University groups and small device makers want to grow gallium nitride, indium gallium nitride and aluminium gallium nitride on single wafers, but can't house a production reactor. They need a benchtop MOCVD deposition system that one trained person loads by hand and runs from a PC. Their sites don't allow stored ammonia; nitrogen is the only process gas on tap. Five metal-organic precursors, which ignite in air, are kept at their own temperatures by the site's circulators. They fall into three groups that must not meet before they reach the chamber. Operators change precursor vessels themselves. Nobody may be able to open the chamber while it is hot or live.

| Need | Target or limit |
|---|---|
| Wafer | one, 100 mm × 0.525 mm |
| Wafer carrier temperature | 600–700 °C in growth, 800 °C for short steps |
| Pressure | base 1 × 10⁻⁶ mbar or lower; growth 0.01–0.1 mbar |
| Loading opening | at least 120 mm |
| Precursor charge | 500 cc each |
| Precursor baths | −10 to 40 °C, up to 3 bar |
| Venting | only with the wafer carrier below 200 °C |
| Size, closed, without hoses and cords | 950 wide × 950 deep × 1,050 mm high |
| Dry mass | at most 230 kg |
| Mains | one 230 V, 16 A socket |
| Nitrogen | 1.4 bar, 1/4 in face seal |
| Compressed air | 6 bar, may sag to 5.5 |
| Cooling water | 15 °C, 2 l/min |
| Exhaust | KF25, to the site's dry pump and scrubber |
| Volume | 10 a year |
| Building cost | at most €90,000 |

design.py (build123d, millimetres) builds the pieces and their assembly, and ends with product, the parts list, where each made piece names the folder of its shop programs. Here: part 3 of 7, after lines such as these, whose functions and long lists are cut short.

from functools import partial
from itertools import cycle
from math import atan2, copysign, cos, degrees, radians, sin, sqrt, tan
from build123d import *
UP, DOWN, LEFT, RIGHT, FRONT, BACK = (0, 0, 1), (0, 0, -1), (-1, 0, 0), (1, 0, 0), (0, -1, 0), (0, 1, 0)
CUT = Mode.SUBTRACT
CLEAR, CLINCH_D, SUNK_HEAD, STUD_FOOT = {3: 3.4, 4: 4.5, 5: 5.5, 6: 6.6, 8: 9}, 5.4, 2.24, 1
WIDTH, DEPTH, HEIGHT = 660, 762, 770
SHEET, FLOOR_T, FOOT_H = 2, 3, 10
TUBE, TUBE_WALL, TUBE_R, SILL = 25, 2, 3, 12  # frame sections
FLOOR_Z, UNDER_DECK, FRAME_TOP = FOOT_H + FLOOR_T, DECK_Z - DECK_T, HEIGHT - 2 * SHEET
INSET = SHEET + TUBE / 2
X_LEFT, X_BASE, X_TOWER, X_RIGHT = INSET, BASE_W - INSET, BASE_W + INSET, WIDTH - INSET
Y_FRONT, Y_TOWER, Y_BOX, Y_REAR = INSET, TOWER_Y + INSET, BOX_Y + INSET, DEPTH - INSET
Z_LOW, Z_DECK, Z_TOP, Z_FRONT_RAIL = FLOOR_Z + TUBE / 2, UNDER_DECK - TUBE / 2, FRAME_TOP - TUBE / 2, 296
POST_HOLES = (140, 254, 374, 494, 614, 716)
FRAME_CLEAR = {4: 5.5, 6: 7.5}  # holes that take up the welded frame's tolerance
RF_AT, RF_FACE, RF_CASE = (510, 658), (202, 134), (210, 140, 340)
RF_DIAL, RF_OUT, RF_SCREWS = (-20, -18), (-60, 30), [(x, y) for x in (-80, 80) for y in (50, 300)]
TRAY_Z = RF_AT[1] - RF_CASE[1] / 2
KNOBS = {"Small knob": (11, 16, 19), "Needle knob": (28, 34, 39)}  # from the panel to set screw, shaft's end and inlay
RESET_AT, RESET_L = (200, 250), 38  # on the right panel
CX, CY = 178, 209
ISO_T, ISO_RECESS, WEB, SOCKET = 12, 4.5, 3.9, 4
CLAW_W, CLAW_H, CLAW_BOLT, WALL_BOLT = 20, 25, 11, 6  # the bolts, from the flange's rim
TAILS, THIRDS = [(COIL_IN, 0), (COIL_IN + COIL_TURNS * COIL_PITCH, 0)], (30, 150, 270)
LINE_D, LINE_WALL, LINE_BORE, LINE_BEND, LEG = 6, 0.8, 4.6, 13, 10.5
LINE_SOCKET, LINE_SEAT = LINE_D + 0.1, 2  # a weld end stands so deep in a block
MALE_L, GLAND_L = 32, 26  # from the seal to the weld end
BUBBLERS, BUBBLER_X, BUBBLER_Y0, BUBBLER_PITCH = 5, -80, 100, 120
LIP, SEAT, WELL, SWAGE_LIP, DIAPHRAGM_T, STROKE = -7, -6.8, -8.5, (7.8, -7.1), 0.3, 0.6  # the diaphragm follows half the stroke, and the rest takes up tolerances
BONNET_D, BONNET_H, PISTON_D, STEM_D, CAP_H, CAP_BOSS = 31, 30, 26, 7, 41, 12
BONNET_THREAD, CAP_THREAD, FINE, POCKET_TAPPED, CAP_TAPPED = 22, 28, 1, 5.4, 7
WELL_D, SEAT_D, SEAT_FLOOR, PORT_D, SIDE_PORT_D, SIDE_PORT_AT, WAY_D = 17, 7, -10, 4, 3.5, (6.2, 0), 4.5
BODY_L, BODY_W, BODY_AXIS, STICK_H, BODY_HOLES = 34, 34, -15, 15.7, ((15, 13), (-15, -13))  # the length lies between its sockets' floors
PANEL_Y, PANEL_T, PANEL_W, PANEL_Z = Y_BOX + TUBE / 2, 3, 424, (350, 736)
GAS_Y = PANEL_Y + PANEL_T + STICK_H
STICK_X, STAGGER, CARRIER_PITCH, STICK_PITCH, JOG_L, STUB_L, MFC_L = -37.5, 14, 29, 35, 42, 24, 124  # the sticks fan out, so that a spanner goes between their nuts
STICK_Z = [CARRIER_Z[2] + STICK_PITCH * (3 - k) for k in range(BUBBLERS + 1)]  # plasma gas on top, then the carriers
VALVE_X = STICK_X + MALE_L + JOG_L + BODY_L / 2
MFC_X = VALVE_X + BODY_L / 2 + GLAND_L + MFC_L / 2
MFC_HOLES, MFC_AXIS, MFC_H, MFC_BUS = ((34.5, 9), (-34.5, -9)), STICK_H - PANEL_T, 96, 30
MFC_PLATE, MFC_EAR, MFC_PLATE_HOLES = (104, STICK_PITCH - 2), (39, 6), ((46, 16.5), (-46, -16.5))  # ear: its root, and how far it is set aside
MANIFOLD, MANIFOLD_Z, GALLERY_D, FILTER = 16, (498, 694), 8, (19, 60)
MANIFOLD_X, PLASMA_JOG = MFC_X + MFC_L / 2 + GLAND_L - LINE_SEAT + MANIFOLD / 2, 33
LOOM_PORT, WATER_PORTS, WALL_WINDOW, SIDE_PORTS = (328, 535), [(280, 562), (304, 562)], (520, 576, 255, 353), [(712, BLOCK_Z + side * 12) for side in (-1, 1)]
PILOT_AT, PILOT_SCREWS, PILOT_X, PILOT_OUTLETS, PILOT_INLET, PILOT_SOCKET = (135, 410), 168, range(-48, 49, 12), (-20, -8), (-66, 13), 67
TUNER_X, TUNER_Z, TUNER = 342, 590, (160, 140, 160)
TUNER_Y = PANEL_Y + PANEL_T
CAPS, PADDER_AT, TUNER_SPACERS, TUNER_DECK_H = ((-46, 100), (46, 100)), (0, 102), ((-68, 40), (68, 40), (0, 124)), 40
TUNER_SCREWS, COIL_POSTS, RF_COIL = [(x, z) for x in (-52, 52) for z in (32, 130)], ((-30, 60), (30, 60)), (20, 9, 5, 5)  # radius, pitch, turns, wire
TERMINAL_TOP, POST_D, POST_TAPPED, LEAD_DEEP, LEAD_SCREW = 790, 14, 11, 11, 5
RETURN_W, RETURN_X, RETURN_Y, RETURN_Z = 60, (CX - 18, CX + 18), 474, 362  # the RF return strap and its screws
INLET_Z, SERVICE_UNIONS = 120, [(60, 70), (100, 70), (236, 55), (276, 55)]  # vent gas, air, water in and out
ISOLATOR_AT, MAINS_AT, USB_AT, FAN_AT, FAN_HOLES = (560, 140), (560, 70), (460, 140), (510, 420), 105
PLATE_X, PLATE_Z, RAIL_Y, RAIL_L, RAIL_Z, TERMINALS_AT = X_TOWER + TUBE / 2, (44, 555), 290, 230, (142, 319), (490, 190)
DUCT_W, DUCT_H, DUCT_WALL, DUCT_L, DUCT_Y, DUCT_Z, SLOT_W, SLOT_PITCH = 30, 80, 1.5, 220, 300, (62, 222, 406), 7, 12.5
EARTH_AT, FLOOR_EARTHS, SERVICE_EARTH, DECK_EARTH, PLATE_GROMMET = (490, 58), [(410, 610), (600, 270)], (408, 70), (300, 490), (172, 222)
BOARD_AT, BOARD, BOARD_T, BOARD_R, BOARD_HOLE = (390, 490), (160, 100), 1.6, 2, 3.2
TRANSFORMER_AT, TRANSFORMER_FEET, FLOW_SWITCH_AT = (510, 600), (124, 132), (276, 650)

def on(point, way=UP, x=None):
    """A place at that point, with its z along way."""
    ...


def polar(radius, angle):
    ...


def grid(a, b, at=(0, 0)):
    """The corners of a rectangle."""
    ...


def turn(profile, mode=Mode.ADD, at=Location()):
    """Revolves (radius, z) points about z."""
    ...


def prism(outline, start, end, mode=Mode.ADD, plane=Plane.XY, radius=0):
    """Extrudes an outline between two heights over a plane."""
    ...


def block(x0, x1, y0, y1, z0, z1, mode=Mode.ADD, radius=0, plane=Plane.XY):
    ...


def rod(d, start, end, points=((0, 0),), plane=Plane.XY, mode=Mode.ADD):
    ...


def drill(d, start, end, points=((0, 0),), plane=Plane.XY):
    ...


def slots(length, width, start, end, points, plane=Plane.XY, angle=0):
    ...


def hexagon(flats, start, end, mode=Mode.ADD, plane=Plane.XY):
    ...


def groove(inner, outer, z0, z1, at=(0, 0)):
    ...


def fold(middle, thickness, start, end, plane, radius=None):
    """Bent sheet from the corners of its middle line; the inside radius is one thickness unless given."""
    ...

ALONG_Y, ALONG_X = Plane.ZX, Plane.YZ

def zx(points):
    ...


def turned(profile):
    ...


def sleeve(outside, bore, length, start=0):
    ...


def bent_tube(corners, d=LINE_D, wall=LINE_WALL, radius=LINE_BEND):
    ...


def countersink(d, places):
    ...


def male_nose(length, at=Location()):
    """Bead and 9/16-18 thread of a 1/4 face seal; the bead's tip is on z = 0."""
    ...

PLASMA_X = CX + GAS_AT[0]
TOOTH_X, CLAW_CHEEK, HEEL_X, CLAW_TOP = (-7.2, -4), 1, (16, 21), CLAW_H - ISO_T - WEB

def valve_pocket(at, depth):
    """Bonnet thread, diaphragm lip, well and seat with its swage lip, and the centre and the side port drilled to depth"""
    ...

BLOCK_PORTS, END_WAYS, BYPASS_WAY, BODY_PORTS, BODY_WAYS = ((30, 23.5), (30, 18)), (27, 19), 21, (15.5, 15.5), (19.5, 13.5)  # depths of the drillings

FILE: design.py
def make_valve_body():
    """The gas flows along +x through the origin. Its screws go in from the actuator's side, and their holes let the stick float while its seals are made."""
    half = BODY_L / 2 + LINE_SEAT
    with BuildPart() as piece:
        block(-half, half, -BODY_W / 2, BODY_W / 2, -STICK_H, -BODY_AXIS)
        drill(FRAME_CLEAR[4], -STICK_H, -BODY_AXIS, BODY_HOLES)
        valve_pocket(Pos(0, 0, -BODY_AXIS), BODY_PORTS)
        for side, way in zip((-1, 1), BODY_WAYS):
            for d, deep in ((WAY_D, way), (LINE_SOCKET, LINE_SEAT)):
                drill(d, side * half, side * (half - deep), plane=ALONG_X)
    return piece.part


# Heights along the actuator
RIM_Z, NECK_Z, CYLINDER_Z, PISTON_Z, SPRING_Z, GUIDE_Z, SKIRT_Z = LIP + DIAPHRAGM_T, (0, 2), 8, (9, 14), (14, 29), 21, 23.5
HOOK_GROOVE, HOOK_GROOVES, THRUST_BORE, BEAD_D = (5.5, 2, 7), range(30, 360, 60), 16, 18.5  # groove: wide, deep, top
STEM_SEALS, STEM_GROOVE, PISTON_GROOVE, CAP_RELIEF = (3.8, 26), (5.4, 1.5), (22.6, 2.65), (26.5, 1.5)  # grooves: root diameter, width
BONNET_NECK, STEM_FOOT, BEAD_R, BUTTON_D, BUTTON_SHANK, BUTTON_HOLE = 20.5, -5, 2.4, 6.5, (3.04, -1), (3, 0.5)  # shank and hole: diameter, top
DIAPHRAGM_D, DOME_R, DOME_SHUT = 20.6, 9, [(4, 0.28), (5, 0.3), (6, 0.27), (7, 0.21), (8, 0.11)]  # radius, and height over the lip
AIR_WAY, AIR_HOLE, LEAK_HOLE = (2.5, 7.3), (1.5, 8.1), (1.5, 1)  # holes: diameter, height
SPRING_D, SPRING_WIRE, SPRING_COILS, SPRING_FREE, SPRING_POCKET, BREATHERS = 20, 2, 3, 28, 22, [(-8.5, 0), (8.5, 0)]


def make_valve_seat():
    """Narrowed to a bead"""
    return turned([(PORT_D / 2, SEAT_FLOOR), (SEAT_D / 2 - 0.2, SEAT_FLOOR), (SEAT_D / 2, SEAT_FLOOR + 0.3), (SEAT_D / 2, SEAT - 0.7), (BEAD_R, SEAT), (PORT_D / 2, SEAT)])


def make_diaphragm():
    """Three loose plies of 0.1, domed 0.5, with no hole or weld. The button presses the dome 0.3 down onto the seat with 20 to 40 N of the spring's 108,
    at 560 MPa in the foil; when the button lifts clear, it springs back by itself, against vacuum too, and opens the seat by 0.25. Drawn shut, as one ply"""
    r, shut = DIAPHRAGM_D / 2, SEAT - LIP
    with BuildPart() as piece:
        with BuildSketch(Plane.XZ):
            with BuildLine():
                for lift in (0, DIAPHRAGM_T):
                    Spline([(x, z + lift) for x, z in ((BEAD_R, shut), *DOME_SHUT, (DOME_R, 0))])
                Polyline((BEAD_R, shut), (0, shut), (0, shut + DIAPHRAGM_T), (BEAD_R, shut + DIAPHRAGM_T))
                Polyline((DOME_R, 0), (r, 0), (r, DIAPHRAGM_T), (DOME_R, DIAPHRAGM_T))
            make_face()
        revolve()
    return piece.part


def make_valve_button():
    """It is pressed into the stem, and only bears on the diaphragm's dry side"""
    r, face, shank, top = BUTTON_D / 2, SEAT + DIAPHRAGM_T, BUTTON_SHANK[0] / 2, BUTTON_SHANK[1]
    return turned([(0, face), (BEAD_R, face), (r, face + 0.2), (r, STEM_FOOT), (shank, STEM_FOOT), (shank, top - 0.5), (shank - 0.2, top), (0, top)])


def make_thrust_ring():
    """It stands still under the bonnet's greased nose. At 25 N m its bead presses the diaphragm's rim on the lip with 9 kN, 300 MPa"""
    bore, r, bead, flank = THRUST_BORE / 2, (BONNET_THREAD - FINE) / 2 - 0.1, BEAD_D / 2, RIM_Z + 0.3
    return turned([(bore, flank), (bead - 0.55, flank), (bead - 0.25, RIM_Z), (bead + 0.25, RIM_Z), (bead + 0.55, flank), (r, flank), (r, -POCKET_TAPPED), (bore, -POCKET_TAPPED)])


def make_bonnet():
    """A 30-32 hook spanner tightens it by the grooves in its solid foot; the hole in its neck shows a leak"""
    wide, deep, top = HOOK_GROOVE
    r, low, high, nose, s = BONNET_D / 2, BONNET_THREAD / 2, CAP_THREAD / 2, (BONNET_THREAD - FINE) / 2 - 0.15, STEM_D / 2
    with BuildPart() as piece:
        turn([(0, -POCKET_TAPPED), (nose, -POCKET_TAPPED), (low, low - nose - POCKET_TAPPED), (low, NECK_Z[1]), (r - 1, NECK_Z[1]), (r, NECK_Z[1] + 1), (r, BONNET_H), (0, BONNET_H)])
        turn([(0, RIM_Z), (s, RIM_Z), (s, CYLINDER_Z - 0.7), (s + 0.4, CYLINDER_Z), (PISTON_D / 2, CYLINDER_Z), (PISTON_D / 2, 19), (high - FINE / 2, 20.5), (high - FINE / 2, BONNET_H), (0, BONNET_H)], CUT)
        drill(CAP_THREAD, BONNET_H - CAP_TAPPED, BONNET_H)
        groove(BONNET_NECK, BONNET_THREAD, *NECK_Z)
        for angle in HOOK_GROOVES:
            block(r - deep, r + deep, -wide / 2, wide / 2, NECK_Z[1], top, CUT, 1, Plane(Rot(0, 0, angle)))
        drill(LEAK_HOLE[0], 0, r, [(0, LEAK_HOLE[1])], ALONG_X)
    return piece.part


def make_valve_piston():
    """The bonnet alone guides it. The air comes down the upper stem, which touches the cap only with its O-ring, and out under the piston"""
    r, s, upper, (low, high) = PISTON_D / 2 - 0.05, STEM_D / 2 - 0.03, STEM_D / 2 - 0.1, PISTON_Z
    with BuildPart() as piece:
        turn([(0, STEM_FOOT), (s - 0.3, STEM_FOOT), (s, STEM_FOOT + 0.6), (s, low), (r - 0.2, low), (r, low + 0.3), (r, high - 0.3), (r - 0.2, high), (upper, high), (upper, BONNET_H - 0.6), (upper - 0.3, BONNET_H), (0, BONNET_H)])
        for (root, wide), z in ((PISTON_GROOVE, (low + high) / 2), *((STEM_GROOVE, z) for z in STEM_SEALS)):
            groove(root, PISTON_D, z - wide / 2, z + wide / 2)
        drill(*BUTTON_HOLE, STEM_FOOT)
        drill(*AIR_WAY, BONNET_H)
        drill(AIR_HOLE[0], 0, STEM_D, [(0, AIR_HOLE[1])], ALONG_X)
    return piece.part


def make_valve_spring():
    return sleeve(SPRING_D, SPRING_D - 2 * SPRING_WIRE, SPRING_Z[1] - SPRING_Z[0])  # the envelope of its coils as fitted


def make_valve_cap():
    """A spigot below its thread centres it in the bonnet"""
    r, skirt, spigot, boss = BONNET_D / 2, CAP_THREAD / 2, (CAP_THREAD - FINE) / 2 - 0.025, CAP_BOSS / 2
    with BuildPart() as piece:
        rod(BONNET_D, BONNET_H, BONNET_H + 3)
        fillet(piece.edges().group_by(Axis.Z)[-1], 2.5)
        turn([(0, GUIDE_Z), (spigot - 0.3, GUIDE_Z), (spigot, GUIDE_Z + 0.3), (spigot, SKIRT_Z), (skirt, SKIRT_Z + 0.5), (skirt, BONNET_H), (boss, BONNET_H), (boss, CAP_H - 0.5), (boss - 0.5, CAP_H), (0, CAP_H)])
        groove(CAP_RELIEF[0], 2 * r, BONNET_H - CAP_RELIEF[1], BONNET_H)
        groove(CAP_BOSS, SPRING_POCKET, GUIDE_Z, SPRING_Z[1])
        turn([(0, GUIDE_Z), (STEM_D / 2 + 0.4, GUIDE_Z), (STEM_D / 2, GUIDE_Z + 0.7), (STEM_D / 2, BONNET_H + STROKE), (0, BONNET_H + STROKE)], CUT)
        drill(5, GUIDE_Z, CAP_H)
        drill(2, SPRING_Z[1], CAP_H, BREATHERS)  # also for a pin spanner
    return piece.part


# ---------------------------------------------------------------- gas panel

MFC_PLACES = [on((MFC_X, GAS_Y - MFC_AXIS, z), BACK, LEFT) for z in STICK_Z]
STICK_VALVES = [on((VALVE_X, GAS_Y, z), BACK, LEFT) for z in STICK_Z]
SUPPLY_VALVE = on((MANIFOLD_X, GAS_Y, MANIFOLD_Z[0] - STUB_L - BODY_L / 2), BACK, UP)
MFC_SCREWS, MFC_PLATE_SCREWS = [on((*at, -PANEL_T), DOWN) for at in MFC_HOLES], [place * Pos(*at) for place in MFC_PLACES for at in MFC_PLATE_HOLES]
VALVE_SCREWS = [place * Pos(x, y, -BODY_AXIS) for place in STICK_VALVES + [SUPPLY_VALVE] for x, y in BODY_HOLES]
PANEL_SCREWS = [(x, z) for x in (X_LEFT, X_TOWER) for z in POST_HOLES[2:4]] + [(X_LEFT, POST_HOLES[-1])]
TUNER_HOLES = [(TUNER_X + x, TUNER_Z + z) for x, z in TUNER_SCREWS]
PILOT_HOLES = [(PILOT_AT[0] + s * PILOT_SCREWS / 2, PILOT_AT[1]) for s in (-1, 1)]


def on_panel(places):
    return [(place.position.X, place.position.Z) for place in places]


PANEL_NUTS = TUNER_HOLES + PILOT_HOLES + [(x, RETURN_Z) for x in RETURN_X] + on_panel(MFC_PLATE_SCREWS + VALVE_SCREWS)


def make_gas_panel():
    face = (PANEL_Y, TUNER_Y)
    with BuildPart() as piece:
        block(*PANEL_Z, SHEET + 0.5, PANEL_W, *face, radius=3, plane=ALONG_Y)
        block(*WALL_WINDOW, *face, CUT, 6, ALONG_Y)
        drill(FRAME_CLEAR[4], *face, zx(PANEL_SCREWS), ALONG_Y)
        drill(CLINCH_D, *face, zx(PANEL_NUTS), ALONG_Y)
    return piece.part


def make_controller_plate():
    """A flow controller comes off with it from the rear; its ears lie between the neighbours' fittings, and their holes let it float"""
    x, y, (root, offset) = MFC_PLATE[0] / 2, MFC_PLATE[1] / 2, MFC_EAR
    half = [(root - 0.5, -y), (root - 0.5, offset - y), (x, offset - y), (x, offset + y), (root + 0.5, offset + y), (root + 0.5, y)]
    with BuildPart() as piece:
        prism(half + [(-a, -b) for a, b in half], -PANEL_T, 0, radius=1.5)
        drill(FRAME_CLEAR[4], -PANEL_T, 0, MFC_PLATE_HOLES)
        drill(CLEAR[4], -PANEL_T, 0, MFC_HOLES)
        countersink(4, MFC_SCREWS)
    return piece.part


def make_flow_controller():
    """MFC foot: 124 over two male face seals, axis 12.7 up, two M4 on a diagonal."""
    with BuildPart() as piece:
        block(-38, 38, -12.7, 12.7, 0, 25.4)
        block(-39, 39, -13.2, 13.2, 25.4, MFC_H, radius=3)
        rod(8, MFC_H, MFC_H + SOCKET, [(-MFC_BUS, 0), (MFC_BUS, 0)])  # M8 sockets: 24 V and RS-485, in and on
        for way in (LEFT, RIGHT):
            at = on((way[0] * MFC_L / 2, 0, MFC_AXIS), way)
            male_nose(25, at)
            hexagon(19, -24, -17, plane=Plane(at * Rot(0, 0, 30)))
        drill(LINE_BORE, -MFC_L, MFC_L, [(0, MFC_AXIS)], ALONG_X)
        drill(4, 0, 8, MFC_HOLES)
    return piece.part


MANIFOLD_PORTS = [z - MANIFOLD_Z[0] for z in STICK_Z]
GALLERY_L, REDUCER_COLLAR, REDUCER_SPIGOT = MANIFOLD_Z[1] - MANIFOLD_Z[0], (10, 4), 3


def make_gas_manifold():
    """The gallery runs right through, so that it can be polished and flushed"""
    with BuildPart() as piece:
        block(-MANIFOLD / 2, MANIFOLD / 2, -MANIFOLD / 2, MANIFOLD / 2, 0, GALLERY_L)
        drill(GALLERY_D, 0, GALLERY_L)
        for d, floor in ((LINE_BORE, 0), (LINE_SOCKET, LINE_SEAT - MANIFOLD / 2)):
            drill(d, -MANIFOLD, floor, [(0, z) for z in MANIFOLD_PORTS], ALONG_X)
    return piece.part


def gallery_end(bore, tail):
    """Spigot and collar, welded into a mouth of the gallery."""
    spigot, collar = GALLERY_D / 2 - 0.05, REDUCER_COLLAR[0] / 2
    return turned([(bore / 2, -REDUCER_SPIGOT), (spigot - 0.3, -REDUCER_SPIGOT), (spigot, 0.3 - REDUCER_SPIGOT), (spigot, 0), (collar, 0), *tail])


def make_manifold_reducer():
    """Its tail is the size of the tube"""
    collar, high, tail = REDUCER_COLLAR[0] / 2, REDUCER_COLLAR[1], LINE_D / 2
    return gallery_end(LINE_BORE, [(collar, high), (tail, high + collar - tail), (tail, STUB_L), (LINE_BORE / 2, STUB_L)])


def make_manifold_plug():
    collar, high = REDUCER_COLLAR[0] / 2, REDUCER_COLLAR[1]
    return gallery_end(0, [(collar, high), (0, high)])


def make_gas_filter():
    """Sintered nickel element in a welded case"""
    r, long, tail = FILTER[0] / 2, FILTER[1], LINE_D / 2
    return turned([(LINE_BORE / 2, 0), (tail, 0), (tail, 10), (r, 14), (r, long - 14), (tail, long - 10), (tail, long), (LINE_BORE / 2, long)])


SUPPLY_SEAL_Z, FILTER_Y = SUPPLY_VALVE.position.Z - BODY_L / 2 - GLAND_L, DEPTH - SHEET - 20 - FILTER[1]
PLASMA_ELBOW, PLASMA_CORNER = STICK_VALVES[0].position - (BODY_L / 2 + LEG, 0, 0), (PLASMA_X, GAS_Y, STICK_Z[0] + PLASMA_JOG)
SUPPLY_WAY = [(0, FILTER_Y - 2 * LEG - GAS_Y, 0), (0, 70, 0), (0, 0, 225), (0, 0, SUPPLY_SEAL_Z - MALE_L - INLET_Z)]
PLASMA_WAY = [(0, 0, LEG), (0, 0, PLASMA_JOG), (PLASMA_X - LEG - PLASMA_ELBOW.X, 0, PLASMA_JOG)]
JOG_END, FAN_OUT = 13.5, STICK_PITCH - CARRIER_PITCH
JOG_WAYS = {name: [(0, 0, 0), (JOG_END, 0, 0), (long - JOG_END, across, 0), (long, across, 0)] for name, long, across in (("Inner jog", JOG_L + STAGGER, FAN_OUT), ("Outer jog", JOG_L, 2 * FAN_OUT))}


def make_supply_tube():
    return bent_tube(SUPPLY_WAY)


def make_plasma_tube():
    return bent_tube(PLASMA_WAY)


def make_jog(name):
    """From a carrier valve to its line outside."""
    return bent_tube(JOG_WAYS[name])


def make_pilot_manifold():
    """Nine twin 3/2 solenoid pilots on one base, so that each air valve has its own. The vent's coil has a common of its own."""
    half = PILOT_SCREWS / 2 + 7
    with BuildPart() as piece:
        block(-half, half, -22, 22, 0, 13)
        for x in PILOT_X:
            block(x - 5, x + 5, -28, 28, 13, 42, radius=1)
        outlets = [(x, y) for x in PILOT_X for y in PILOT_OUTLETS]
        rod(8, 42, 50, outlets)
        drill(4, 42, 50, outlets)
        rod(11, 13, 30, [PILOT_INLET])
        drill(6, 20, 30, [PILOT_INLET])
        block(PILOT_SOCKET - 8, PILOT_SOCKET + 8, -28, 28, 13, 24, radius=1)  # D-sub 25
        drill(CLEAR[4], 0, 14, [(s * PILOT_SCREWS / 2, 0) for s in (-1, 1)])
    return piece.part


def make_flow_switch():
    with BuildPart() as piece:
        block(-28, 28, -12, 12, 0, 4, radius=3)
        block(-15, 15, -30, 30, 0, 48, radius=3)
        rod(14, -48, 48, [(20, 0)], ALONG_Y)
        drill(4, -48, 48, [(20, 0)], ALONG_Y)
        drill(CLEAR[4], 0, 4, [(-22, 0), (22, 0)])
    return piece.part


# ---------------------------------------------------------------- RF tuner, about the middle of its lower back edge

MOTOR_HOLES, CAP_HOLES, HOOD_SCREWS = grid(31, 31), [polar(19, a) for a in THIRDS], ((-50, 14), (50, 14))
TUNER_DECK_Z, TUNER_DECK_T, COPPER_T, COPPER_W, CAP_TERMINAL = SHEET + TUNER_DECK_H, 5, 1, 20, 92
TUNER_DECK_TOP = TUNER_DECK_Z + TUNER_DECK_T
CAP_Z, COIL_LIFT, JACK_AT, JACK_PIN = TUNER_DECK_TOP + COPPER_T, 22, (0, 76), (7, 10)
COIL_Z, TOP_STRAP_Z = TUNER_DECK_TOP + COIL_LIFT, CAP_Z + CAP_TERMINAL
STRAP_SLOT, STRAP_FOOT, SHAFT_HOLE, PADDER_H = (2 * COPPER_W, COPPER_W), 8, 12, TUNER_DECK_TOP - SHEET
COUPLING, COUPLING_Z, COUPLING_PLAY, HUB_H, TENON, TENON_SLOT = (18, 11), 18.5, 0.3, 10, (7.95, 3.5), (8, 3.7)
HUB_Z = COUPLING_Z + COUPLING[1] + COUPLING_PLAY


def under_caps(holes):
    return [(x + a, y + b) for x, y in CAPS for a, b in holes]


def make_tuner_chassis():
    (w, d, h), half = TUNER, SHEET / 2
    with BuildPart() as piece:
        fold([(half, h - 2 * SHEET), (half, half), (d - SHEET - half, half), (d - SHEET - half, 24)], SHEET, SHEET + 0.5 - w / 2, w / 2 - SHEET - 0.5, ALONG_X)
        drill(22.5, 0, SHEET, CAPS)
        drill(CLEAR[3], 0, SHEET, under_caps(MOTOR_HOLES))
        drill(CLEAR[4], 0, SHEET, [*TUNER_SPACERS, PADDER_AT])
        drill(16.2, 0, SHEET, [JACK_AT])
        drill(CLEAR[4], 0, SHEET, zx(TUNER_SCREWS), ALONG_Y)
        drill(CLINCH_D, d - 2 * SHEET, d, zx(HOOD_SCREWS), ALONG_Y)
    return piece.part


def make_tuner_hood():
    (w, d, h), half = TUNER, SHEET / 2
    x = w / 2 - half
    with BuildPart() as piece:
        fold([(0, -x), (h - half, -x), (h - half, x), (0, x)], SHEET, 0, d - 2 * SHEET - 1, ALONG_Y)
        fold([(d / 2, h - half), (d - half, h - half), (d - half, 0)], SHEET, 2 * SHEET + 1 - w / 2, w / 2 - 2 * SHEET - 1, ALONG_X)
        drill(CLEAR[4], d - SHEET, d, zx(HOOD_SCREWS), ALONG_Y)
        drill(24, h - SHEET, h, COIL_POSTS[:1])
        slots(90, 4, d - SHEET, d, [(60 + 10 * k, 0) for k in range(8)], ALONG_Y, 90)
    return piece.part


TUNER_DECK_HOLES = under_caps(CAP_HOLES) + list(TUNER_SPACERS + COIL_POSTS)


def make_tuner_deck():
    w, d, _ = TUNER
    with BuildPart() as piece:
        block(4 - w / 2, w / 2 - 4, 8, d - 8, 0, TUNER_DECK_T, radius=4)
        drill(SHAFT_HOLE, 0, TUNER_DECK_T, [*CAPS, PADDER_AT])
        drill(CLEAR[4], 0, TUNER_DECK_T, TUNER_DECK_HOLES)
        slots(*STRAP_SLOT, 0, TUNER_DECK_T, [JACK_AT])
    return piece.part


def make_input_strap():
    """From its foot on the jack's post to the mounting flanges of both variable capacitors, and to the top of the fixed one."""
    (x, y), z, leg, tip = CAPS[1], TUNER_DECK_TOP + COPPER_T / 2, JACK_AT[1] + STRAP_FOOT, SHEET + JACK_PIN[1]
    with BuildPart() as piece:
        fold([(y, z), (leg, z), (leg, tip + COPPER_T / 2), (JACK_AT[1] - STRAP_FOOT, tip + COPPER_T / 2)], COPPER_T, -COPPER_W / 2, COPPER_W / 2, ALONG_X)
        block(-x, x, y - COPPER_W / 2, y + COPPER_W / 2, TUNER_DECK_TOP, CAP_Z)
        rod(50, TUNER_DECK_TOP, CAP_Z, CAPS)
        drill(SHAFT_HOLE, TUNER_DECK_TOP, CAP_Z, CAPS)
        drill(CLEAR[4], TUNER_DECK_TOP, CAP_Z, under_caps(CAP_HOLES) + [PADDER_AT])
        drill(CLEAR[4], tip, tip + COPPER_T, [JACK_AT])
    return piece.part

def make_earth_strap():
    """From the top of the load capacitor to the chassis."""
    (x, high), z = TUNER_SCREWS[1], TOP_STRAP_Z + COPPER_T / 2
    with BuildPart() as piece:
        fold([(CAPS[0][1] + 8, z), (SHEET + COPPER_T / 2, z), (SHEET + COPPER_T / 2, high - 8)], COPPER_T, x + 7 - COPPER_W, x + 7, ALONG_X)
        block(x, CAPS[0][0] + 8, CAPS[0][1] - 8, CAPS[0][1] + 8, TOP_STRAP_Z, TOP_STRAP_Z + COPPER_T, radius=5)
        drill(CLEAR[4], TOP_STRAP_Z, TOP_STRAP_Z + COPPER_T, CAPS[:1])
        drill(CLEAR[4], SHEET, SHEET + COPPER_T, [(high, x)], ALONG_Y)
    return piece.part


def make_return_strap():
    """The RF current's wide way back from the deck, under the painted rail, to the bare panel that carries the tuner"""
    half = COPPER_T / 2
    foot, front, low, rear = UNDER_DECK - half, RETURN_Y + 14, UNDER_DECK - TUBE - 4, TUNER_Y + half
    with BuildPart() as piece:
        fold([(RETURN_Y - 10, foot), (front, foot), (front, low), (rear, low), (rear, RETURN_Z + 10)], COPPER_T, CX - RETURN_W / 2, CX + RETURN_W / 2, ALONG_X)
        drill(CLEAR[5], UNDER_DECK - COPPER_T, UNDER_DECK, [(x, RETURN_Y) for x in RETURN_X])
        drill(CLEAR[4], TUNER_Y, TUNER_Y + COPPER_T, [(RETURN_Z, x) for x in RETURN_X], ALONG_Y)
    return piece.part


def make_series_strap():
    """From the top of the tune capacitor to the coil's post."""
    ends = CAPS[1], COIL_POSTS[1]
    with BuildPart() as piece:
        with BuildSketch():
            SlotCenterPoint((Vector(ends[0]) + ends[1]) / 2, ends[1], POST_D + 2)
        extrude(amount=COPPER_T)
        drill(CLEAR[4], 0, COPPER_T, ends)
    return piece.part


def make_tuner_spacer():
    with BuildPart() as piece:
        hexagon(8, 0, TUNER_DECK_H)
        drill(4, 0, 10)
        drill(4, TUNER_DECK_H - 10, TUNER_DECK_H)
    return piece.part


def make_stepper_case():
    """NEMA 17."""
    with BuildPart() as piece:
        block(-21, 21, -21, 21, -40, 0, radius=4)
        rod(22, 0, 2)
        drill(5.05, -30, 2)
        drill(3, -5.5, 0, MOTOR_HOLES)
    return piece.part


def flatted_shaft(d, start, end, flat):
    with BuildPart() as piece:
        rod(d, start, end)
        block(d / 2 - 0.5, d, -d, d, *flat, CUT)
    return piece.part


def make_capacitor_case():
    """The mounting flange is one terminal, the tapped boss on top the other."""
    with BuildPart() as piece:
        turn([(3.025, 0), (24, 0), (24, 16), (22, 16), (22, 66), (24, 66), (24, 84), (8, 84), (8, CAP_TERMINAL), (0, CAP_TERMINAL), (0, 40), (3.025, 40)])
        drill(4, 0, 9, CAP_HOLES)
        drill(4, CAP_TERMINAL - 10, CAP_TERMINAL)
    return piece.part


def make_padding_capacitor():
    """One terminal stands on the chassis, the other reaches through the deck to the input strap"""
    with BuildPart() as piece:
        rod(25, 8, PADDER_H - 8)
        fillet(piece.edges().filter_by(GeomType.CIRCLE), 2)
        rod(10, 0, PADDER_H)
        drill(4, 0, 9)
        drill(4, PADDER_H - 9, PADDER_H)
    return piece.part


def make_tuner_coupling():
    """The insulating middle of an Oldham coupling: it takes up 1 mm between the axes, and 0.3 along them."""
    (d, high), (wide, deep) = COUPLING, TENON_SLOT
    with BuildPart() as piece:
        rod(d, 0, high)
        block(-d, d, -wide / 2, wide / 2, 0, deep, CUT)
        block(-wide / 2, wide / 2, -d, d, high - deep, high, CUT)
    return piece.part


def make_coupling_hub(bore, tenon_angle):
    """Its tenon stands on z = 0; its set screw looks along x."""
    d, (wide, high) = COUPLING[0], TENON
    with BuildPart() as piece:
        rod(d, -HUB_H, high)
        for side in (-1, 1):
            block(-d, d, side * wide / 2, side * d, 0, high, CUT, plane=Plane(Rot(0, 0, tenon_angle)))
        drill(bore, -HUB_H, high)
        drill(3, 0, d / 2, [(0, -HUB_H / 2)], ALONG_X)
    return piece.part


COIL_LEG, COIL_ENDS = COIL_POSTS[1][0] + 5, (COIL_LIFT, COIL_LIFT + RF_COIL[1] * RF_COIL[2])


def make_tuner_coil():
    """The legs run out square to the axis."""
    r, pitch, turns, wire = RF_COIL
    with BuildPart() as piece:
        with BuildLine() as path:
            coil = Helix(pitch, pitch * turns, r)
            for end, side in ((0, -1), (1, 1)):
                leg = Line(coil @ end + (0, side * wire), coil @ end + (0, side * COIL_LEG))
                Spline(coil @ end, leg @ 0, tangents=(side * (coil % end), leg % 0))
        with BuildSketch(Plane((r, -COIL_LEG, 0), z_dir=BACK)):
            Circle(wire / 2)
        sweep(path=path.wire())
    return piece.part


def coil_post(high, hole_z, socket):
    """Carries one leg of the coil; the tall one is the output terminal."""
    with BuildPart() as piece:
        rod(POST_D, 0, high)
        chamfer(piece.edges().filter_by(GeomType.CIRCLE), 0.5)
        drill(4, 0, POST_TAPPED)
        drill(RF_COIL[3] + 0.1, -POST_D, POST_D, [(0, hole_z)], ALONG_X)
        if socket:
            drill(LINE_SOCKET, high - LEAD_DEEP, high)
            drill(3, 0, POST_D / 2, [(0, high - LEAD_SCREW)], ALONG_X)
        else:
            drill(4, high - POST_TAPPED, high)
    return piece.part


def make_coil_post():
    return coil_post(TOP_STRAP_Z - TUNER_DECK_TOP, COIL_ENDS[0], False)


def make_output_post():
    return coil_post(TERMINAL_TOP - TUNER_Z - TUNER_DECK_TOP, COIL_ENDS[1], True)


def make_terminal_bush():
    """Its collar is captive between hood and roof"""
    bore = POST_D / 2 + 0.1
    return turned([(bore, -4), (11.8, -4), (11.8, 0), (18, 0), (18, 15), (13, 15), (13, 28), (bore, 28)])


def make_rf_jack():
    """N bulkhead jack with a tapped post; z = 0 is the wall's inner face."""
    with BuildPart() as piece:
        turn([(0, -JACK_PIN[1]), (JACK_PIN[0] / 2, -JACK_PIN[1]), (JACK_PIN[0] / 2, -3), (10.5, -3), (10.5, 0), (7.94, 0), (7.94, 22), (4.1, 22), (4.1, 13), (0, 13)])
        drill(4, -JACK_PIN[1], -1)
    return piece.part


# ---------------------------------------------------------------- controls and electrics: z = 0 is the panel's outer face

def make_rf_generator():
    cw, ch, deep = RF_CASE
    with BuildPart() as piece:
        block(-cw / 2, cw / 2, -ch / 2, ch / 2, -deep - SHEET, -SHEET, radius=2)
        block(-84, 72, 24, 42, -SHEET - 2, 0, CUT)
        drill(6.05, -20, 0, [RF_DIAL])
        for x, y in ((40, 8), (26, -12), (84, 8), (70, -10), (56, -27), (42, -44), (-92, -48)):
            prism([(x - 7, y - 7), (x + 7, y - 7), (x + 7, y + 9)], -SHEET, -1, radius=1)  # keys
        block(-86, -58, -8, 18, -SHEET, -1.4, radius=2)
        rod(11, -SHEET, -1, [(-78, -33)])
        drill(4, -ch / 2, 8 - ch / 2, [(-SHEET - y, x) for x, y in RF_SCREWS], ALONG_Y)
        rod(15.88, -deep - SHEET - 18, -deep, [RF_OUT])  # N jack
        block(-75, -45, -47, -23, -deep - SHEET - 3, -deep, radius=3)  # C14 inlet
        block(-30, 10, -6, 6, -deep - SHEET - 5, -deep, radius=2)  # D-sub 15
        slots(50, 4, -deep - SHEET, -deep, [(45, 9 * k - 36) for k in range(9)])
    return piece.part


def make_generator_display():
    with BuildPart() as piece:
        block(-84, 72, 24, 42, -SHEET - 2, -SHEET - 0.5)
    return piece.part


def make_generator_dial():
    return turned([(0, -20), (3, -20), (3, -1), (26, -1), (25.5, 8), (23.5, 10), (0, 10)])


def make_readout():
    """1/32 DIN temperature controller."""
    with BuildPart() as piece:
        block(-25, 25, -14, 14, 0, 8, radius=2)
        block(-21, 21, -3, 11, 7.4, 8, CUT)
        for x in (-16.5, -5.5, 5.5, 16.5):
            block(x - 4, x + 4, -11.5, -6, 8, 9, radius=1.5)
        block(-22.4, 22.4, -11, 11, -100, 0)
    return piece.part


def make_readout_clip():
    with BuildPart() as piece:
        block(-26, 26, -14.5, 14.5, -SHEET - 12, -SHEET, radius=2)
        block(-22.4, 22.4, -11, 11, -20, 0, CUT)
    return piece.part


def make_potentiometer():
    return turned([(0, -18), (12, -18), (12, -SHEET), (5, -SHEET), (5, 6), (3.025, 6), (3.025, -12), (0, -12)])


def make_needle_valve():
    with BuildPart() as piece:
        turn([(0, -44), (9, -44), (9, -SHEET), (5, -SHEET), (5, 14), (3.025, 14), (3.025, -12), (0, -12)])
        hexagon(13, -26, 26, plane=Plane(on((0, 0, -34), RIGHT)))
        drill(4, -26, 26, [(0, -34)], ALONG_X)
    return piece.part


def make_small_knob():
    screw, shaft, inlay = KNOBS["Small knob"]
    with BuildPart() as piece:
        turn([(10, 0.8), (13.5, 0.8), (13.5, 4), (11.5, 7), (11, inlay + 1), (8, inlay + 1), (8, inlay), (0, inlay), (0, shaft), (3, shaft), (3, 6.5), (10, 6.5)])
        drill(3, 8, inlay + 1, [polar(12, a) for a in range(15, 360, 30)])
        drill(3, 0, 12, [(0, screw)], ALONG_X)
    return piece.part


def make_needle_knob():
    screw, shaft, inlay = KNOBS["Needle knob"]
    with BuildPart() as piece:
        turn([(6, 12), (10.5, 12), (10.5, inlay), (9.5, inlay + 1), (8, inlay + 1), (8, inlay), (0, inlay), (0, shaft), (3, shaft), (3, 18), (6, 18)])
        drill(2, 20, inlay + 1, [polar(11, a) for a in range(15, 360, 30)])
        drill(3, 0, 12, [(0, screw)], ALONG_X)
    return piece.part


def make_knob_shaft(knob):
    screw, end, _ = KNOBS[knob]
    return flatted_shaft(6, -12, end, (screw - 4, end))


def make_stop_guard():
    with BuildPart() as piece:
        turn([(11.2, 0), (36, 0), (38, 2), (39, 36), (38, 37), (36.5, 37), (35.5, 2), (11.2, 2)])
        block(-14, 14, 27, 45, -45, 45, CUT, 3, Plane.XZ)
    return piece.part


def make_stop_switch():
    """22 mm head with its bezel; the contact block clips on behind the nut."""
    return turned([(0, -24), (11, -24), (11, 2), (15, 2), (15, 12), (6.025, 12), (6.025, -4), (0, -4)])


def make_stop_button():
    with BuildPart() as piece:
        turn([(0, 0), (6, 0), (6, 18), (14, 18), (20, 22), (20, 28), (17, 31), (8, 33), (0, 33)])
        drill(4, 20, 33, [polar(21.2, a) for a in range(0, 360, 30)])
    return piece.part


def make_reset_button():
    """22 mm flush push button in one piece with its contact"""
    return turned([(0, -RESET_L), (9, -RESET_L), (9, -24), (11, -24), (11, 0), (14.5, 0), (14.5, 5), (13.5, 6), (11.5, 6), (11.5, 3), (11, 3), (11, 5.5), (0, 5.5)])


def make_contact_block(w, h, deep):
    with BuildPart() as piece:
        block(-w / 2, w / 2, -h / 2, h / 2, -14 - deep, -14, radius=2)
        drill(22, -24, -14)
    return piece.part


def make_isolator_plate():
    with BuildPart() as piece:
        block(-32, 32, -32, 32, 0, 5, radius=4)
        rod(22, -24, 0)
        drill(8.05, -24, 5)
    return piece.part


def make_isolator_handle():
    with BuildPart() as piece:
        rod(44, 5.2, 16)
        block(-6, 6, -26, 26, 5.2, 32, radius=3)
        rod(8, -24, 6)
    return piece.part


def make_cover_switch():
    """It hangs under a top rail and senses the steel panel beside it."""
    with BuildPart() as piece:
        block(-10, 10, -8, 8, 0, 3, radius=2)
        block(-10.5, 10.5, 6, 46, 0, 14, radius=2)
        drill(CLEAR[4], 0, 3)
    return piece.part


def make_n_plug():
    """z = 0 is the jack's mouth."""
    return turned([(7.94, -8), (10, -8), (10, 8), (6.5, 8), (6.5, 18), (3.5, 18), (3.5, 30), (0, 30), (0, 0), (7.94, 0)])


def make_usb_socket():
    with BuildPart() as piece:
        turn([(0, -26), (11, -26), (11, 0), (14, 0), (14, 3), (0, 3)])
        block(-4.2, 4.2, -3.9, 3.9, -7, 3, CUT)
    return piece.part


def make_cable_gland():
    with BuildPart() as piece:
        turn([(4.5, -8), (8, -8), (8, 0), (7.6, 3.5), (7.6, 5.5), (10.6, 5.5), (10.6, 19), (7.6, 25), (4.5, 25)])
        hexagon(19, 0, 3.5)
        drill(9, -8, 25)
    return piece.part


def make_fan_frame():
    with BuildPart() as piece:
        block(-60, 60, -60, 60, -27, -SHEET, radius=6)
        drill(116, -27, 0)
        rod(42, -6, -SHEET)
        block(-59, 59, -3, 3, -5, -SHEET)
        block(-3, 3, -59, 59, -5, -SHEET)
        rod(8, -20, -6)
        drill(4.3, -27, 0, grid(FAN_HOLES, FAN_HOLES))
    return piece.part


def make_fan_guard():
    with BuildPart() as piece:
        rod(116, 0, SHEET)
        for d in range(32, 116, 14):
            groove(d, d + 10, 0, SHEET)
        with BuildSketch():
            for angle in (-45, 45):
                SlotCenterToCenter(FAN_HOLES * sqrt(2), 8, rotation=angle)
        extrude(amount=SHEET)
        drill(CLEAR[4], 0, SHEET, grid(FAN_HOLES, FAN_HOLES))
    return piece.part


def make_fan_rotor():
    with BuildPart() as piece:
        rod(42, -25, -7)
        with Locations((0, 0, -16)), PolarLocations(36, 7):
            Box(38, 22, 1.2, rotation=(35, 0, 0))
        drill(8.05, -20, -7)
    return piece.part


# The electrics plate: mains below, 24 V above, and the terminals upright at its rear edge
PLATE_FACE, TRUNK_L = PLATE_X + PANEL_T, DUCT_Z[-1] - DUCT_Z[0] + DUCT_W
PLATE_SCREWS = [(y, z) for y in (Y_TOWER, Y_BOX) for z in (POST_HOLES[0], POST_HOLES[3])]
RAILS = [on((PLATE_FACE, RAIL_Y, z), RIGHT) for z in RAIL_Z] + [on((PLATE_FACE, *TERMINALS_AT), RIGHT, UP)]
DUCTS, TRUNK = [on((PLATE_FACE, DUCT_Y, z), RIGHT) for z in DUCT_Z], on((PLATE_FACE, DUCT_Y + (DUCT_L + DUCT_W) / 2, (DUCT_Z[0] + DUCT_Z[-1]) / 2), RIGHT, UP)
RAIL_SCREWS, DUCT_SCREWS = [(s * (RAIL_L / 2 - 7), 0) for s in (-1, 1)], [(-100, 0), (100, 0)]
PLATE_NUTS = [place * Pos(*at, -PANEL_T) * Rot(180, 0, 0) for places, holes in ((RAILS, RAIL_SCREWS), (DUCTS + [TRUNK], DUCT_SCREWS)) for place in places for at in holes]
BOARD_PLACE = on((PLATE_FACE + 7, *BOARD_AT), RIGHT)
BOARD_HOLES = [(i * (BOARD[0] / 2 - 5), j * (BOARD[1] / 2 - 5)) for i in (-1, 0, 1) for j in (-1, 1)]


def make_electrics_plate():
    face = (PLATE_X, PLATE_FACE)
    with BuildPart() as piece:
        block(Y_TOWER - 10, Y_BOX + 10, *PLATE_Z, *face, radius=3, plane=ALONG_X)
        drill(FRAME_CLEAR[4], *face, PLATE_SCREWS, ALONG_X)
        drill(CLINCH_D, *face, [(nut.position.Y, nut.position.Z) for nut in PLATE_NUTS], ALONG_X)
        drill(4.2, *face, [(BOARD_AT[0] + y, BOARD_AT[1] + z) for y, z in BOARD_HOLES], ALONG_X)
        drill(5, *face, [EARTH_AT], ALONG_X)
        drill(20, *face, [PLATE_GROMMET], ALONG_X)
    return piece.part


def make_plate_grommet():
    return turned([(8, -2.5), (10, -2.5), (11, 0), (10, 0), (10, PANEL_T), (13, PANEL_T), (13, PANEL_T + 2), (8, PANEL_T + 2)])


def mirrored(half):
    return half + [(-y, z) for y, z in half[::-1]]


def make_din_rail():
    """35 x 7.5 top-hat rail."""
    with BuildPart() as piece:
        prism(mirrored([(13.5, 0), (13.5, 6.5), (17.5, 6.5), (17.5, 7.5), (12.5, 7.5), (12.5, 1)]), -RAIL_L / 2, RAIL_L / 2, plane=ALONG_X)
        drill(CLEAR[4], 0, 1, RAIL_SCREWS)
    return piece.part


DUCT_BEAD = [(DUCT_W / 2 - 2, DUCT_H - 3.5), (DUCT_W / 2 - 1.2, DUCT_H - 3)]


def make_duct(length, tees=()):
    """Slotted wiring duct; its fingers are broken out where another one meets it."""
    w, top = DUCT_W / 2, DUCT_H - DUCT_WALL
    with BuildPart() as piece:
        prism(mirrored([(w, 0), (w, top - 6.5), (w - 2, top - 4.5), *DUCT_BEAD, (w - 2, top), (w - 3.5, top), (w - 3.5, top - 5), (w - DUCT_WALL, top - 7), (w - DUCT_WALL, DUCT_WALL)]), -length / 2, length / 2, plane=ALONG_X)
        with Locations((0, 0, 10 + DUCT_H / 2)), GridLocations(SLOT_PITCH, 0, 2 * int(length / SLOT_PITCH / 2 - 0.5) + 1, 1):
            Box(SLOT_W, DUCT_W, DUCT_H, mode=CUT)
        for x in tees:
            block(x - w, x + w, 0, w, 10, DUCT_H, CUT)
        drill(CLEAR[4], 0, DUCT_WALL, DUCT_SCREWS)
    return piece.part


def make_duct_cover(length):
    w, inside = DUCT_W / 2, DUCT_BEAD[1][0]
    with BuildPart() as piece:
        prism(mirrored([(w, DUCT_H), (w, DUCT_H - 5), (inside, DUCT_H - 5), *DUCT_BEAD, (inside, DUCT_H - DUCT_WALL)]), -length / 2, length / 2, plane=ALONG_X)
    return piece.part


def terminal_level(deep):
    return min(deep - 28, DUCT_H - 18)


def rail_device(wide, high, deep, poles):
    """A rail-mounted unit: hooks behind, a raised front and a row of terminals above and below."""
    shoulder = terminal_level(deep) + 10
    with BuildPart() as piece:
        prism(mirrored([(17.5, 7.5), (17.5, 6.5), (16.9, 6.5), (16.9, 6), (18.5, 3.5), (high / 2, 3.5), (high / 2, shoulder), (high / 2 - 16, shoulder), (high / 2 - 16, deep)]), 0, wide, plane=ALONG_X)
        across = [wide * (k + 0.5) / poles for k in range(poles)]
        for side in (-1, 1) if poles else ():
            drill(3.5, shoulder - 4, deep, [(x, side * (high / 2 - 8)) for x in across])
            drill(3.5, side * (high / 2 - 9), side * high / 2, [(terminal_level(deep), x) for x in across], ALONG_Y)
    return piece.part


def make_comb_busbar(wide, high, deep, poles):
    """Its pins are clamped in the breakers' upper terminals; the feed lands in a terminal over the first."""
    level, pins = terminal_level(deep), [wide * (k + 0.5) / poles for k in range(poles)]
    with BuildPart() as piece:
        block(1, wide - 1, high / 2, high / 2 + COMB_H, level - 6, level + 8, radius=1)
        rod(3.5, high / 2 - 8, high / 2, [(level, x) for x in pins], ALONG_Y)
        drill(3.5, high / 2 + 1, high / 2 + COMB_H, [(level, pins[0])], ALONG_Y)
        drill(3.5, level + 5, level + 8, [(pins[0], (high + COMB_H) / 2)])
    return piece.part


COMB_H, BLOCK_VALVES = 6, ("bypass valve", "outlet valve")
STICK_NAMES = ["plasma valve"] + [f"carrier valve {k + 1}" for k in range(BUBBLERS)]
PILOTED = STICK_NAMES + [f"{name} {k}" for k in range(BUBBLERS, 0, -1) for name in BLOCK_VALVES] + ["supply valve", "vent valve"]  # from the left
BOARD_SOCKETS = {  # name, middle, nets from pin 1
    "J1": ("Supply", (-56, -41), ["Board 24V", "0V", "Safe 24V", "Coil", "Gas 24V"]),
    "J2": ("Drivers", (-25, -42), ["Load step", "Load way", "Tune step", "Tune way", "0V"]),
    "J3": ("Presets", (-56, 42), ["+5V", "Load preset", "0V", "+5V", "Tune preset", "0V"]),
    "J4": ("Foreline valve", (13, -42), ["+24V", "Foreline"]),
    "J5": ("Turbo", (29, -42), ["0V", "Bus A", "Bus B", "Cool", "Vent 24V"]),
    "J6": ("Gauges", (53, -42), ["+24V", "0V", "Process", "0V", "+24V", "0V", "Wide range", "0V"]),
    "J7": ("Generator", (20, 42), ["Power set", "0V", "Forward", "Reflected", "0V", "RF on", "Gas 24V"]),
    "J8": ("Pilots", (52, 42), [f"Pilot {k + 1}" for k in range(len(PILOTED))] + ["Gas 24V", "Vent 24V"]),  # the gas pilots' common, and the vent pilot's
    "J9": ("Flow controllers", (68, -26), ["+24V", "0V", "Bus A", "Bus B"]),
    "J11": ("Readout", (-68, 22), ["Bus A", "Bus B", "Safe 24V", "Cool"])}


def make_io_board():
    with BuildPart() as piece:
        block(-BOARD[0] / 2, BOARD[0] / 2, -BOARD[1] / 2, BOARD[1] / 2, 0, BOARD_T, radius=BOARD_R)
        drill(BOARD_HOLE, 0, BOARD_T, BOARD_HOLES)
    return piece.part


def make_transformer():
    w, d = TRANSFORMER_FEET
    with BuildPart() as piece:
        block(-w / 2 - 13, w / 2 + 13, -d / 2 - 10, d / 2 + 10, 0, 3, radius=4)
        block(-75, 75, -42, 42, 3, 130)
        block(-48, 48, -72, 72, 30, 104, radius=18)
        block(-40, 40, -12, 12, 130, 152)
        drill(4, 144, 152, [(x, 0) for x in range(-30, 31, 15)])
        drill(CLEAR[5], 0, 3, grid(w, d))
    return piece.part


# ---------------------------------------------------------------- where each copy stands, and how it gets there

PLACES, LENGTHS, JOINS = {}, {"Valve stub": STUB_L}, []
BODIES, JOINTS, STOPS, DRIVES, SPRINGS, AIR_PORTS, AIR_ELBOWS = {"frame": []}, [], [], [], [], {}, {}


def copy(piece, place=Location(), to=None, join="weld"):
    """One more copy of a piece, joined to the copies in to; gives its name."""
    PLACES.setdefault(piece, []).append(place)
    name = f"{piece}-{len(PLACES[piece])}"
    JOINS.extend([name, other, join] for other in ([to] if isinstance(to, str) else to or []))
    return name


def point(place, local=(0, 0, 0)):
    return [round(v, 4) for v in (place * Pos(*local)).position]


def heading(place, local=UP):
    return [round(v, 5) for v in (place * Pos(*local)).position - place.position]


def put(names, way=None, travel=40):
    step = {"put": [names] if isinstance(names, str) else list(names)}
    return [{**step, "from": list(way), "travel": travel} if way else step]


def led(names, *path):
    return [{**put(names)[0], "path": [list(move) for move in path]}]


def aside(name, steps, way=None, travel=40, path=None):
    """Built on the bench, then brought in as one."""
    return [{"group": name, "steps": steps}] + (led("@" + name, *path) if path else put("@" + name, way, travel))


def fit(piece, places, travel=25, to=None, join="weld", way=UP):
    """Copies that each come in along their own axis."""
    steps = {}
    for place in [places] if isinstance(places, Location) else places:
        steps.setdefault(tuple(heading(place, way)), []).append(copy(piece, place, to, join))
    return [put(names, along, travel)[0] for along, names in steps.items()]


def singly(piece, places, travel):
    return [step for place in places for step in fit(piece, place, travel)]


def last(piece, back=0):
    return f"{piece}-{len(PLACES[piece]) - back}"


def named(steps):
    return [name for step in steps for name in (named(step["steps"]) if "group" in step else step["put"]) if name[0] != "@"]


def joint(name, kind, copies, place, base="frame", **more):
    BODIES[name] = list(copies)
    JOINTS.append({"name": name, "type": kind, "on": base, "moves": name, "at": point(place), "axis": heading(place), **more})


FLIP = Rot(180, 0, 0)


def axis(z, at=(0, 0)):
    """A place about the chamber's axis."""
    return Pos(CX + at[0], CY + at[1], z)


def male_end(seal, to):
    return fit("Face seal male", seal, to=to)


def female_end(seal, to=None):
    """A gland with its nut slipped over it, welded on. A seal's z points from the male side to the gland."""
    steps = put(copy("Face seal gland", seal, to)) + fit("Face seal nut", seal, 45)  # the nut lies back until both sides are in place
    return aside(last("Face seal gland") + " and nut", steps, heading(seal, DOWN), 30) if to else steps


def gasket(seals):
    return fit("Face seal gasket", seals, 8)


def tube(piece, start, end, to=None, trim=(LEG, LEG), **way_in):
    """A straight gas tube between two fittings' middles."""
    way = (Vector(end) - Vector(start)).normalized()
    LENGTHS[piece] = round((Vector(end) - Vector(start)).length - sum(trim), 3)
    return fit(piece, on(Vector(start) + way * trim[0], way), to=to, **way_in)


def corner(at, back, onward, to, piece="Weld elbow"):
    """An elbow, or a tee whose run lies along back, welded to what lies toward back."""
    return fit(piece, on(at, back, onward), to=to, way=DOWN)


def vee_clamp(half, place, flange_d, holds, under=0):
    """Two halves, hinge pin, bolt and wing nut round the flanges in holds; under: how far the halves dip to pass the gauges."""
    r, steps = flange_d / 2, []
    for side in (place, place * FLIP):
        way_in = [(0, 0, -under), heading(side, (0, -500, 0))] if under else []
        steps += led(copy(half, side, holds, "clamp"), heading(side, (0, -35, 0)), *way_in)
    pin = copy("Clamp pin", place * Pos(r + 8, 0, -8), [last(half), last(half, 1)], "press")
    steps += led(pin, heading(place, (0, 0, 20)), *([heading(place, (0, 45, 0))] + way_in if under else []))
    return steps + fit("Screw M6x25", place * on((-r - 20, -9, 0), FRONT), 28) + fit("Wing nut", place * on((-r - 20, 9, 0), BACK), 12)


def claws(size, place, angles, bolt=CLAW_BOLT):
    seats = [place * Rot(0, 0, a) * Pos(size[0] / 2, 0, 0) for a in angles]
    return seats, [seat * Pos(bolt, 0, CLAW_TOP) for seat in seats]


def clawed(piece, size, place, angles, sideways=()):
    """Each claw comes in from outside the flange or, at the angles in sideways, along its rim, and drops into the groove."""
    seats, bolts = claws(size, place, angles, WALL_BOLT if piece == "Wall claw" else CLAW_BOLT)
    moves = [(0, sideways[a], 0) if a in sideways else (25, 0, 0) for a in angles]
    steps = [led(copy(piece, seat), heading(seat, (0, 0, 18)), heading(seat, move))[0] for seat, move in zip(seats, moves)]
    return steps + [led(copy("Screw M8x35", bolt), heading(bolt, (0, 0, 38)), heading(bolt, move))[0] for bolt, move in zip(bolts, moves)]


def clinch(places, sheet):
    return fit("Clinch nut", places, 10, last(sheet), "press")


def ring_seal(size, place, way=UP):
    steps = put(copy(f"Centring ring {size}", place)) + fit(f"O-ring {size}", place, 10, last(f"Centring ring {size}"), "snap")  # stretched on
    steps = aside(last(f"Centring ring {size}") + " with its O-ring", steps, heading(place, way), 20)
    return steps + (fit(f"Outer ring {size}", place, 20, way=way) if "ISO" in size else [])


LOW_TOP, BOX_BACK, TRAY_RAIL, RING_T, NUT_H = FLOOR_Z + TUBE, Y_BOX + TUBE / 2, TRAY_Z - INSET, 0.8, 4.7
READOUT_DROPS = {"readout demand": DUCT_Y - 3 * SLOT_PITCH, "readout supply": DUCT_Y - SLOT_PITCH}
TIE_MOUNTS = {  # by the piece that they stick to: the place on its face, with x along the cable
    "Base rail-3": {name: on((X_BASE, y, UNDER_DECK - TUBE), DOWN, way) for name, y, way in (("vent rear", 430, FRONT), ("vent front", 240, FRONT), ("switch", 150, BACK))},
    "Floor plate-1": {**{name: on((x, y, FLOOR_Z), UP, LEFT) for name, x, y in (("earth rear", 460, 705), ("stop low", 490, 175), ("heater foot", 250, 85))},
                      **{name: on((x, y, FLOOR_Z), UP, FRONT) for name, x, y in (("earth front", 388, 620), ("heater drop", 350, 630), ("heater middle", 335, 380), ("heater front", 335, 240))}},
    "Box rail-1": {name: on((x, Y_BOX, LOW_TOP), UP, FRONT) for name, x in (("heater rear", 335), ("vent gas rear", 50))},
    "Base rail-1": {name: on((X_LEFT, y, LOW_TOP), UP, FRONT) for name, y in (("vent gas middle", 360), ("vent gas front", 215))},
    "Box rail-3": {"vent rail": on((265, Y_BOX, UNDER_DECK - TUBE), DOWN, FRONT),
                   **{name: on((x, BOX_BACK, Z_DECK), BACK, LEFT) for name, x in (("pump", 345), ("foreline", 240), ("gauge", 130))}},
    "Tower rail-2": {"presets": on((530, Y_TOWER, TRAY_RAIL - TUBE / 2), DOWN, RIGHT)},
    "Tower rail-3": {**{name: on((x, BOX_BACK, TRAY_RAIL), BACK, UP) for name, x in (("cord", 500), ("cover 1", 560), ("cover 2", 615))},
                     **{name: on((x, Y_BOX, TRAY_RAIL - TUBE / 2), DOWN, BACK) for name, x in (("gas box", 445), ("vacuum", 475), ("generator", 530), ("USB top", 585))}},
    "Tall post-6": {name: on((X_RIGHT, Y_REAR - TUBE / 2, z), FRONT, DOWN) for name, z in (("USB high", 460), ("USB low", 290))},
    "Electrics plate-1": {**{name: on((PLATE_X, y, 190), LEFT, FRONT) for name, y in (("turbo rear", 440), ("turbo front", 280))},
                          **{name: on((PLATE_FACE, *at), RIGHT, UP) for name, at in (("couples", (165, 350)), ("stop middle", (145, 175)), ("stop high", (145, 370)), ("reset", (172, 180)))},
                          **{name: on((PLATE_FACE, y, 460), RIGHT, DOWN) for name, y in READOUT_DROPS.items()}},
    "Left panel-1": {name: on((SHEET, 680, z), RIGHT, UP) for name, z in (("air low", 450), ("air high", 545))},
    "Gas panel-1": {**{name: on((x, TUNER_Y, z), BACK, UP) for name, x, z in (("cord low", 414, 365), ("tuner low", 392, 365), ("tuner high", 413, 470))},
                    **{name: on((x, TUNER_Y, z), BACK, DOWN) for name, x, z in (("water up", 280, 400), ("water return", 304, 400), ("bus", 345, 430))}}}
MOUNTED, HOLDS = {}, {"air fan": {"at": [225, 675, 455], "along": list(LEFT)}}
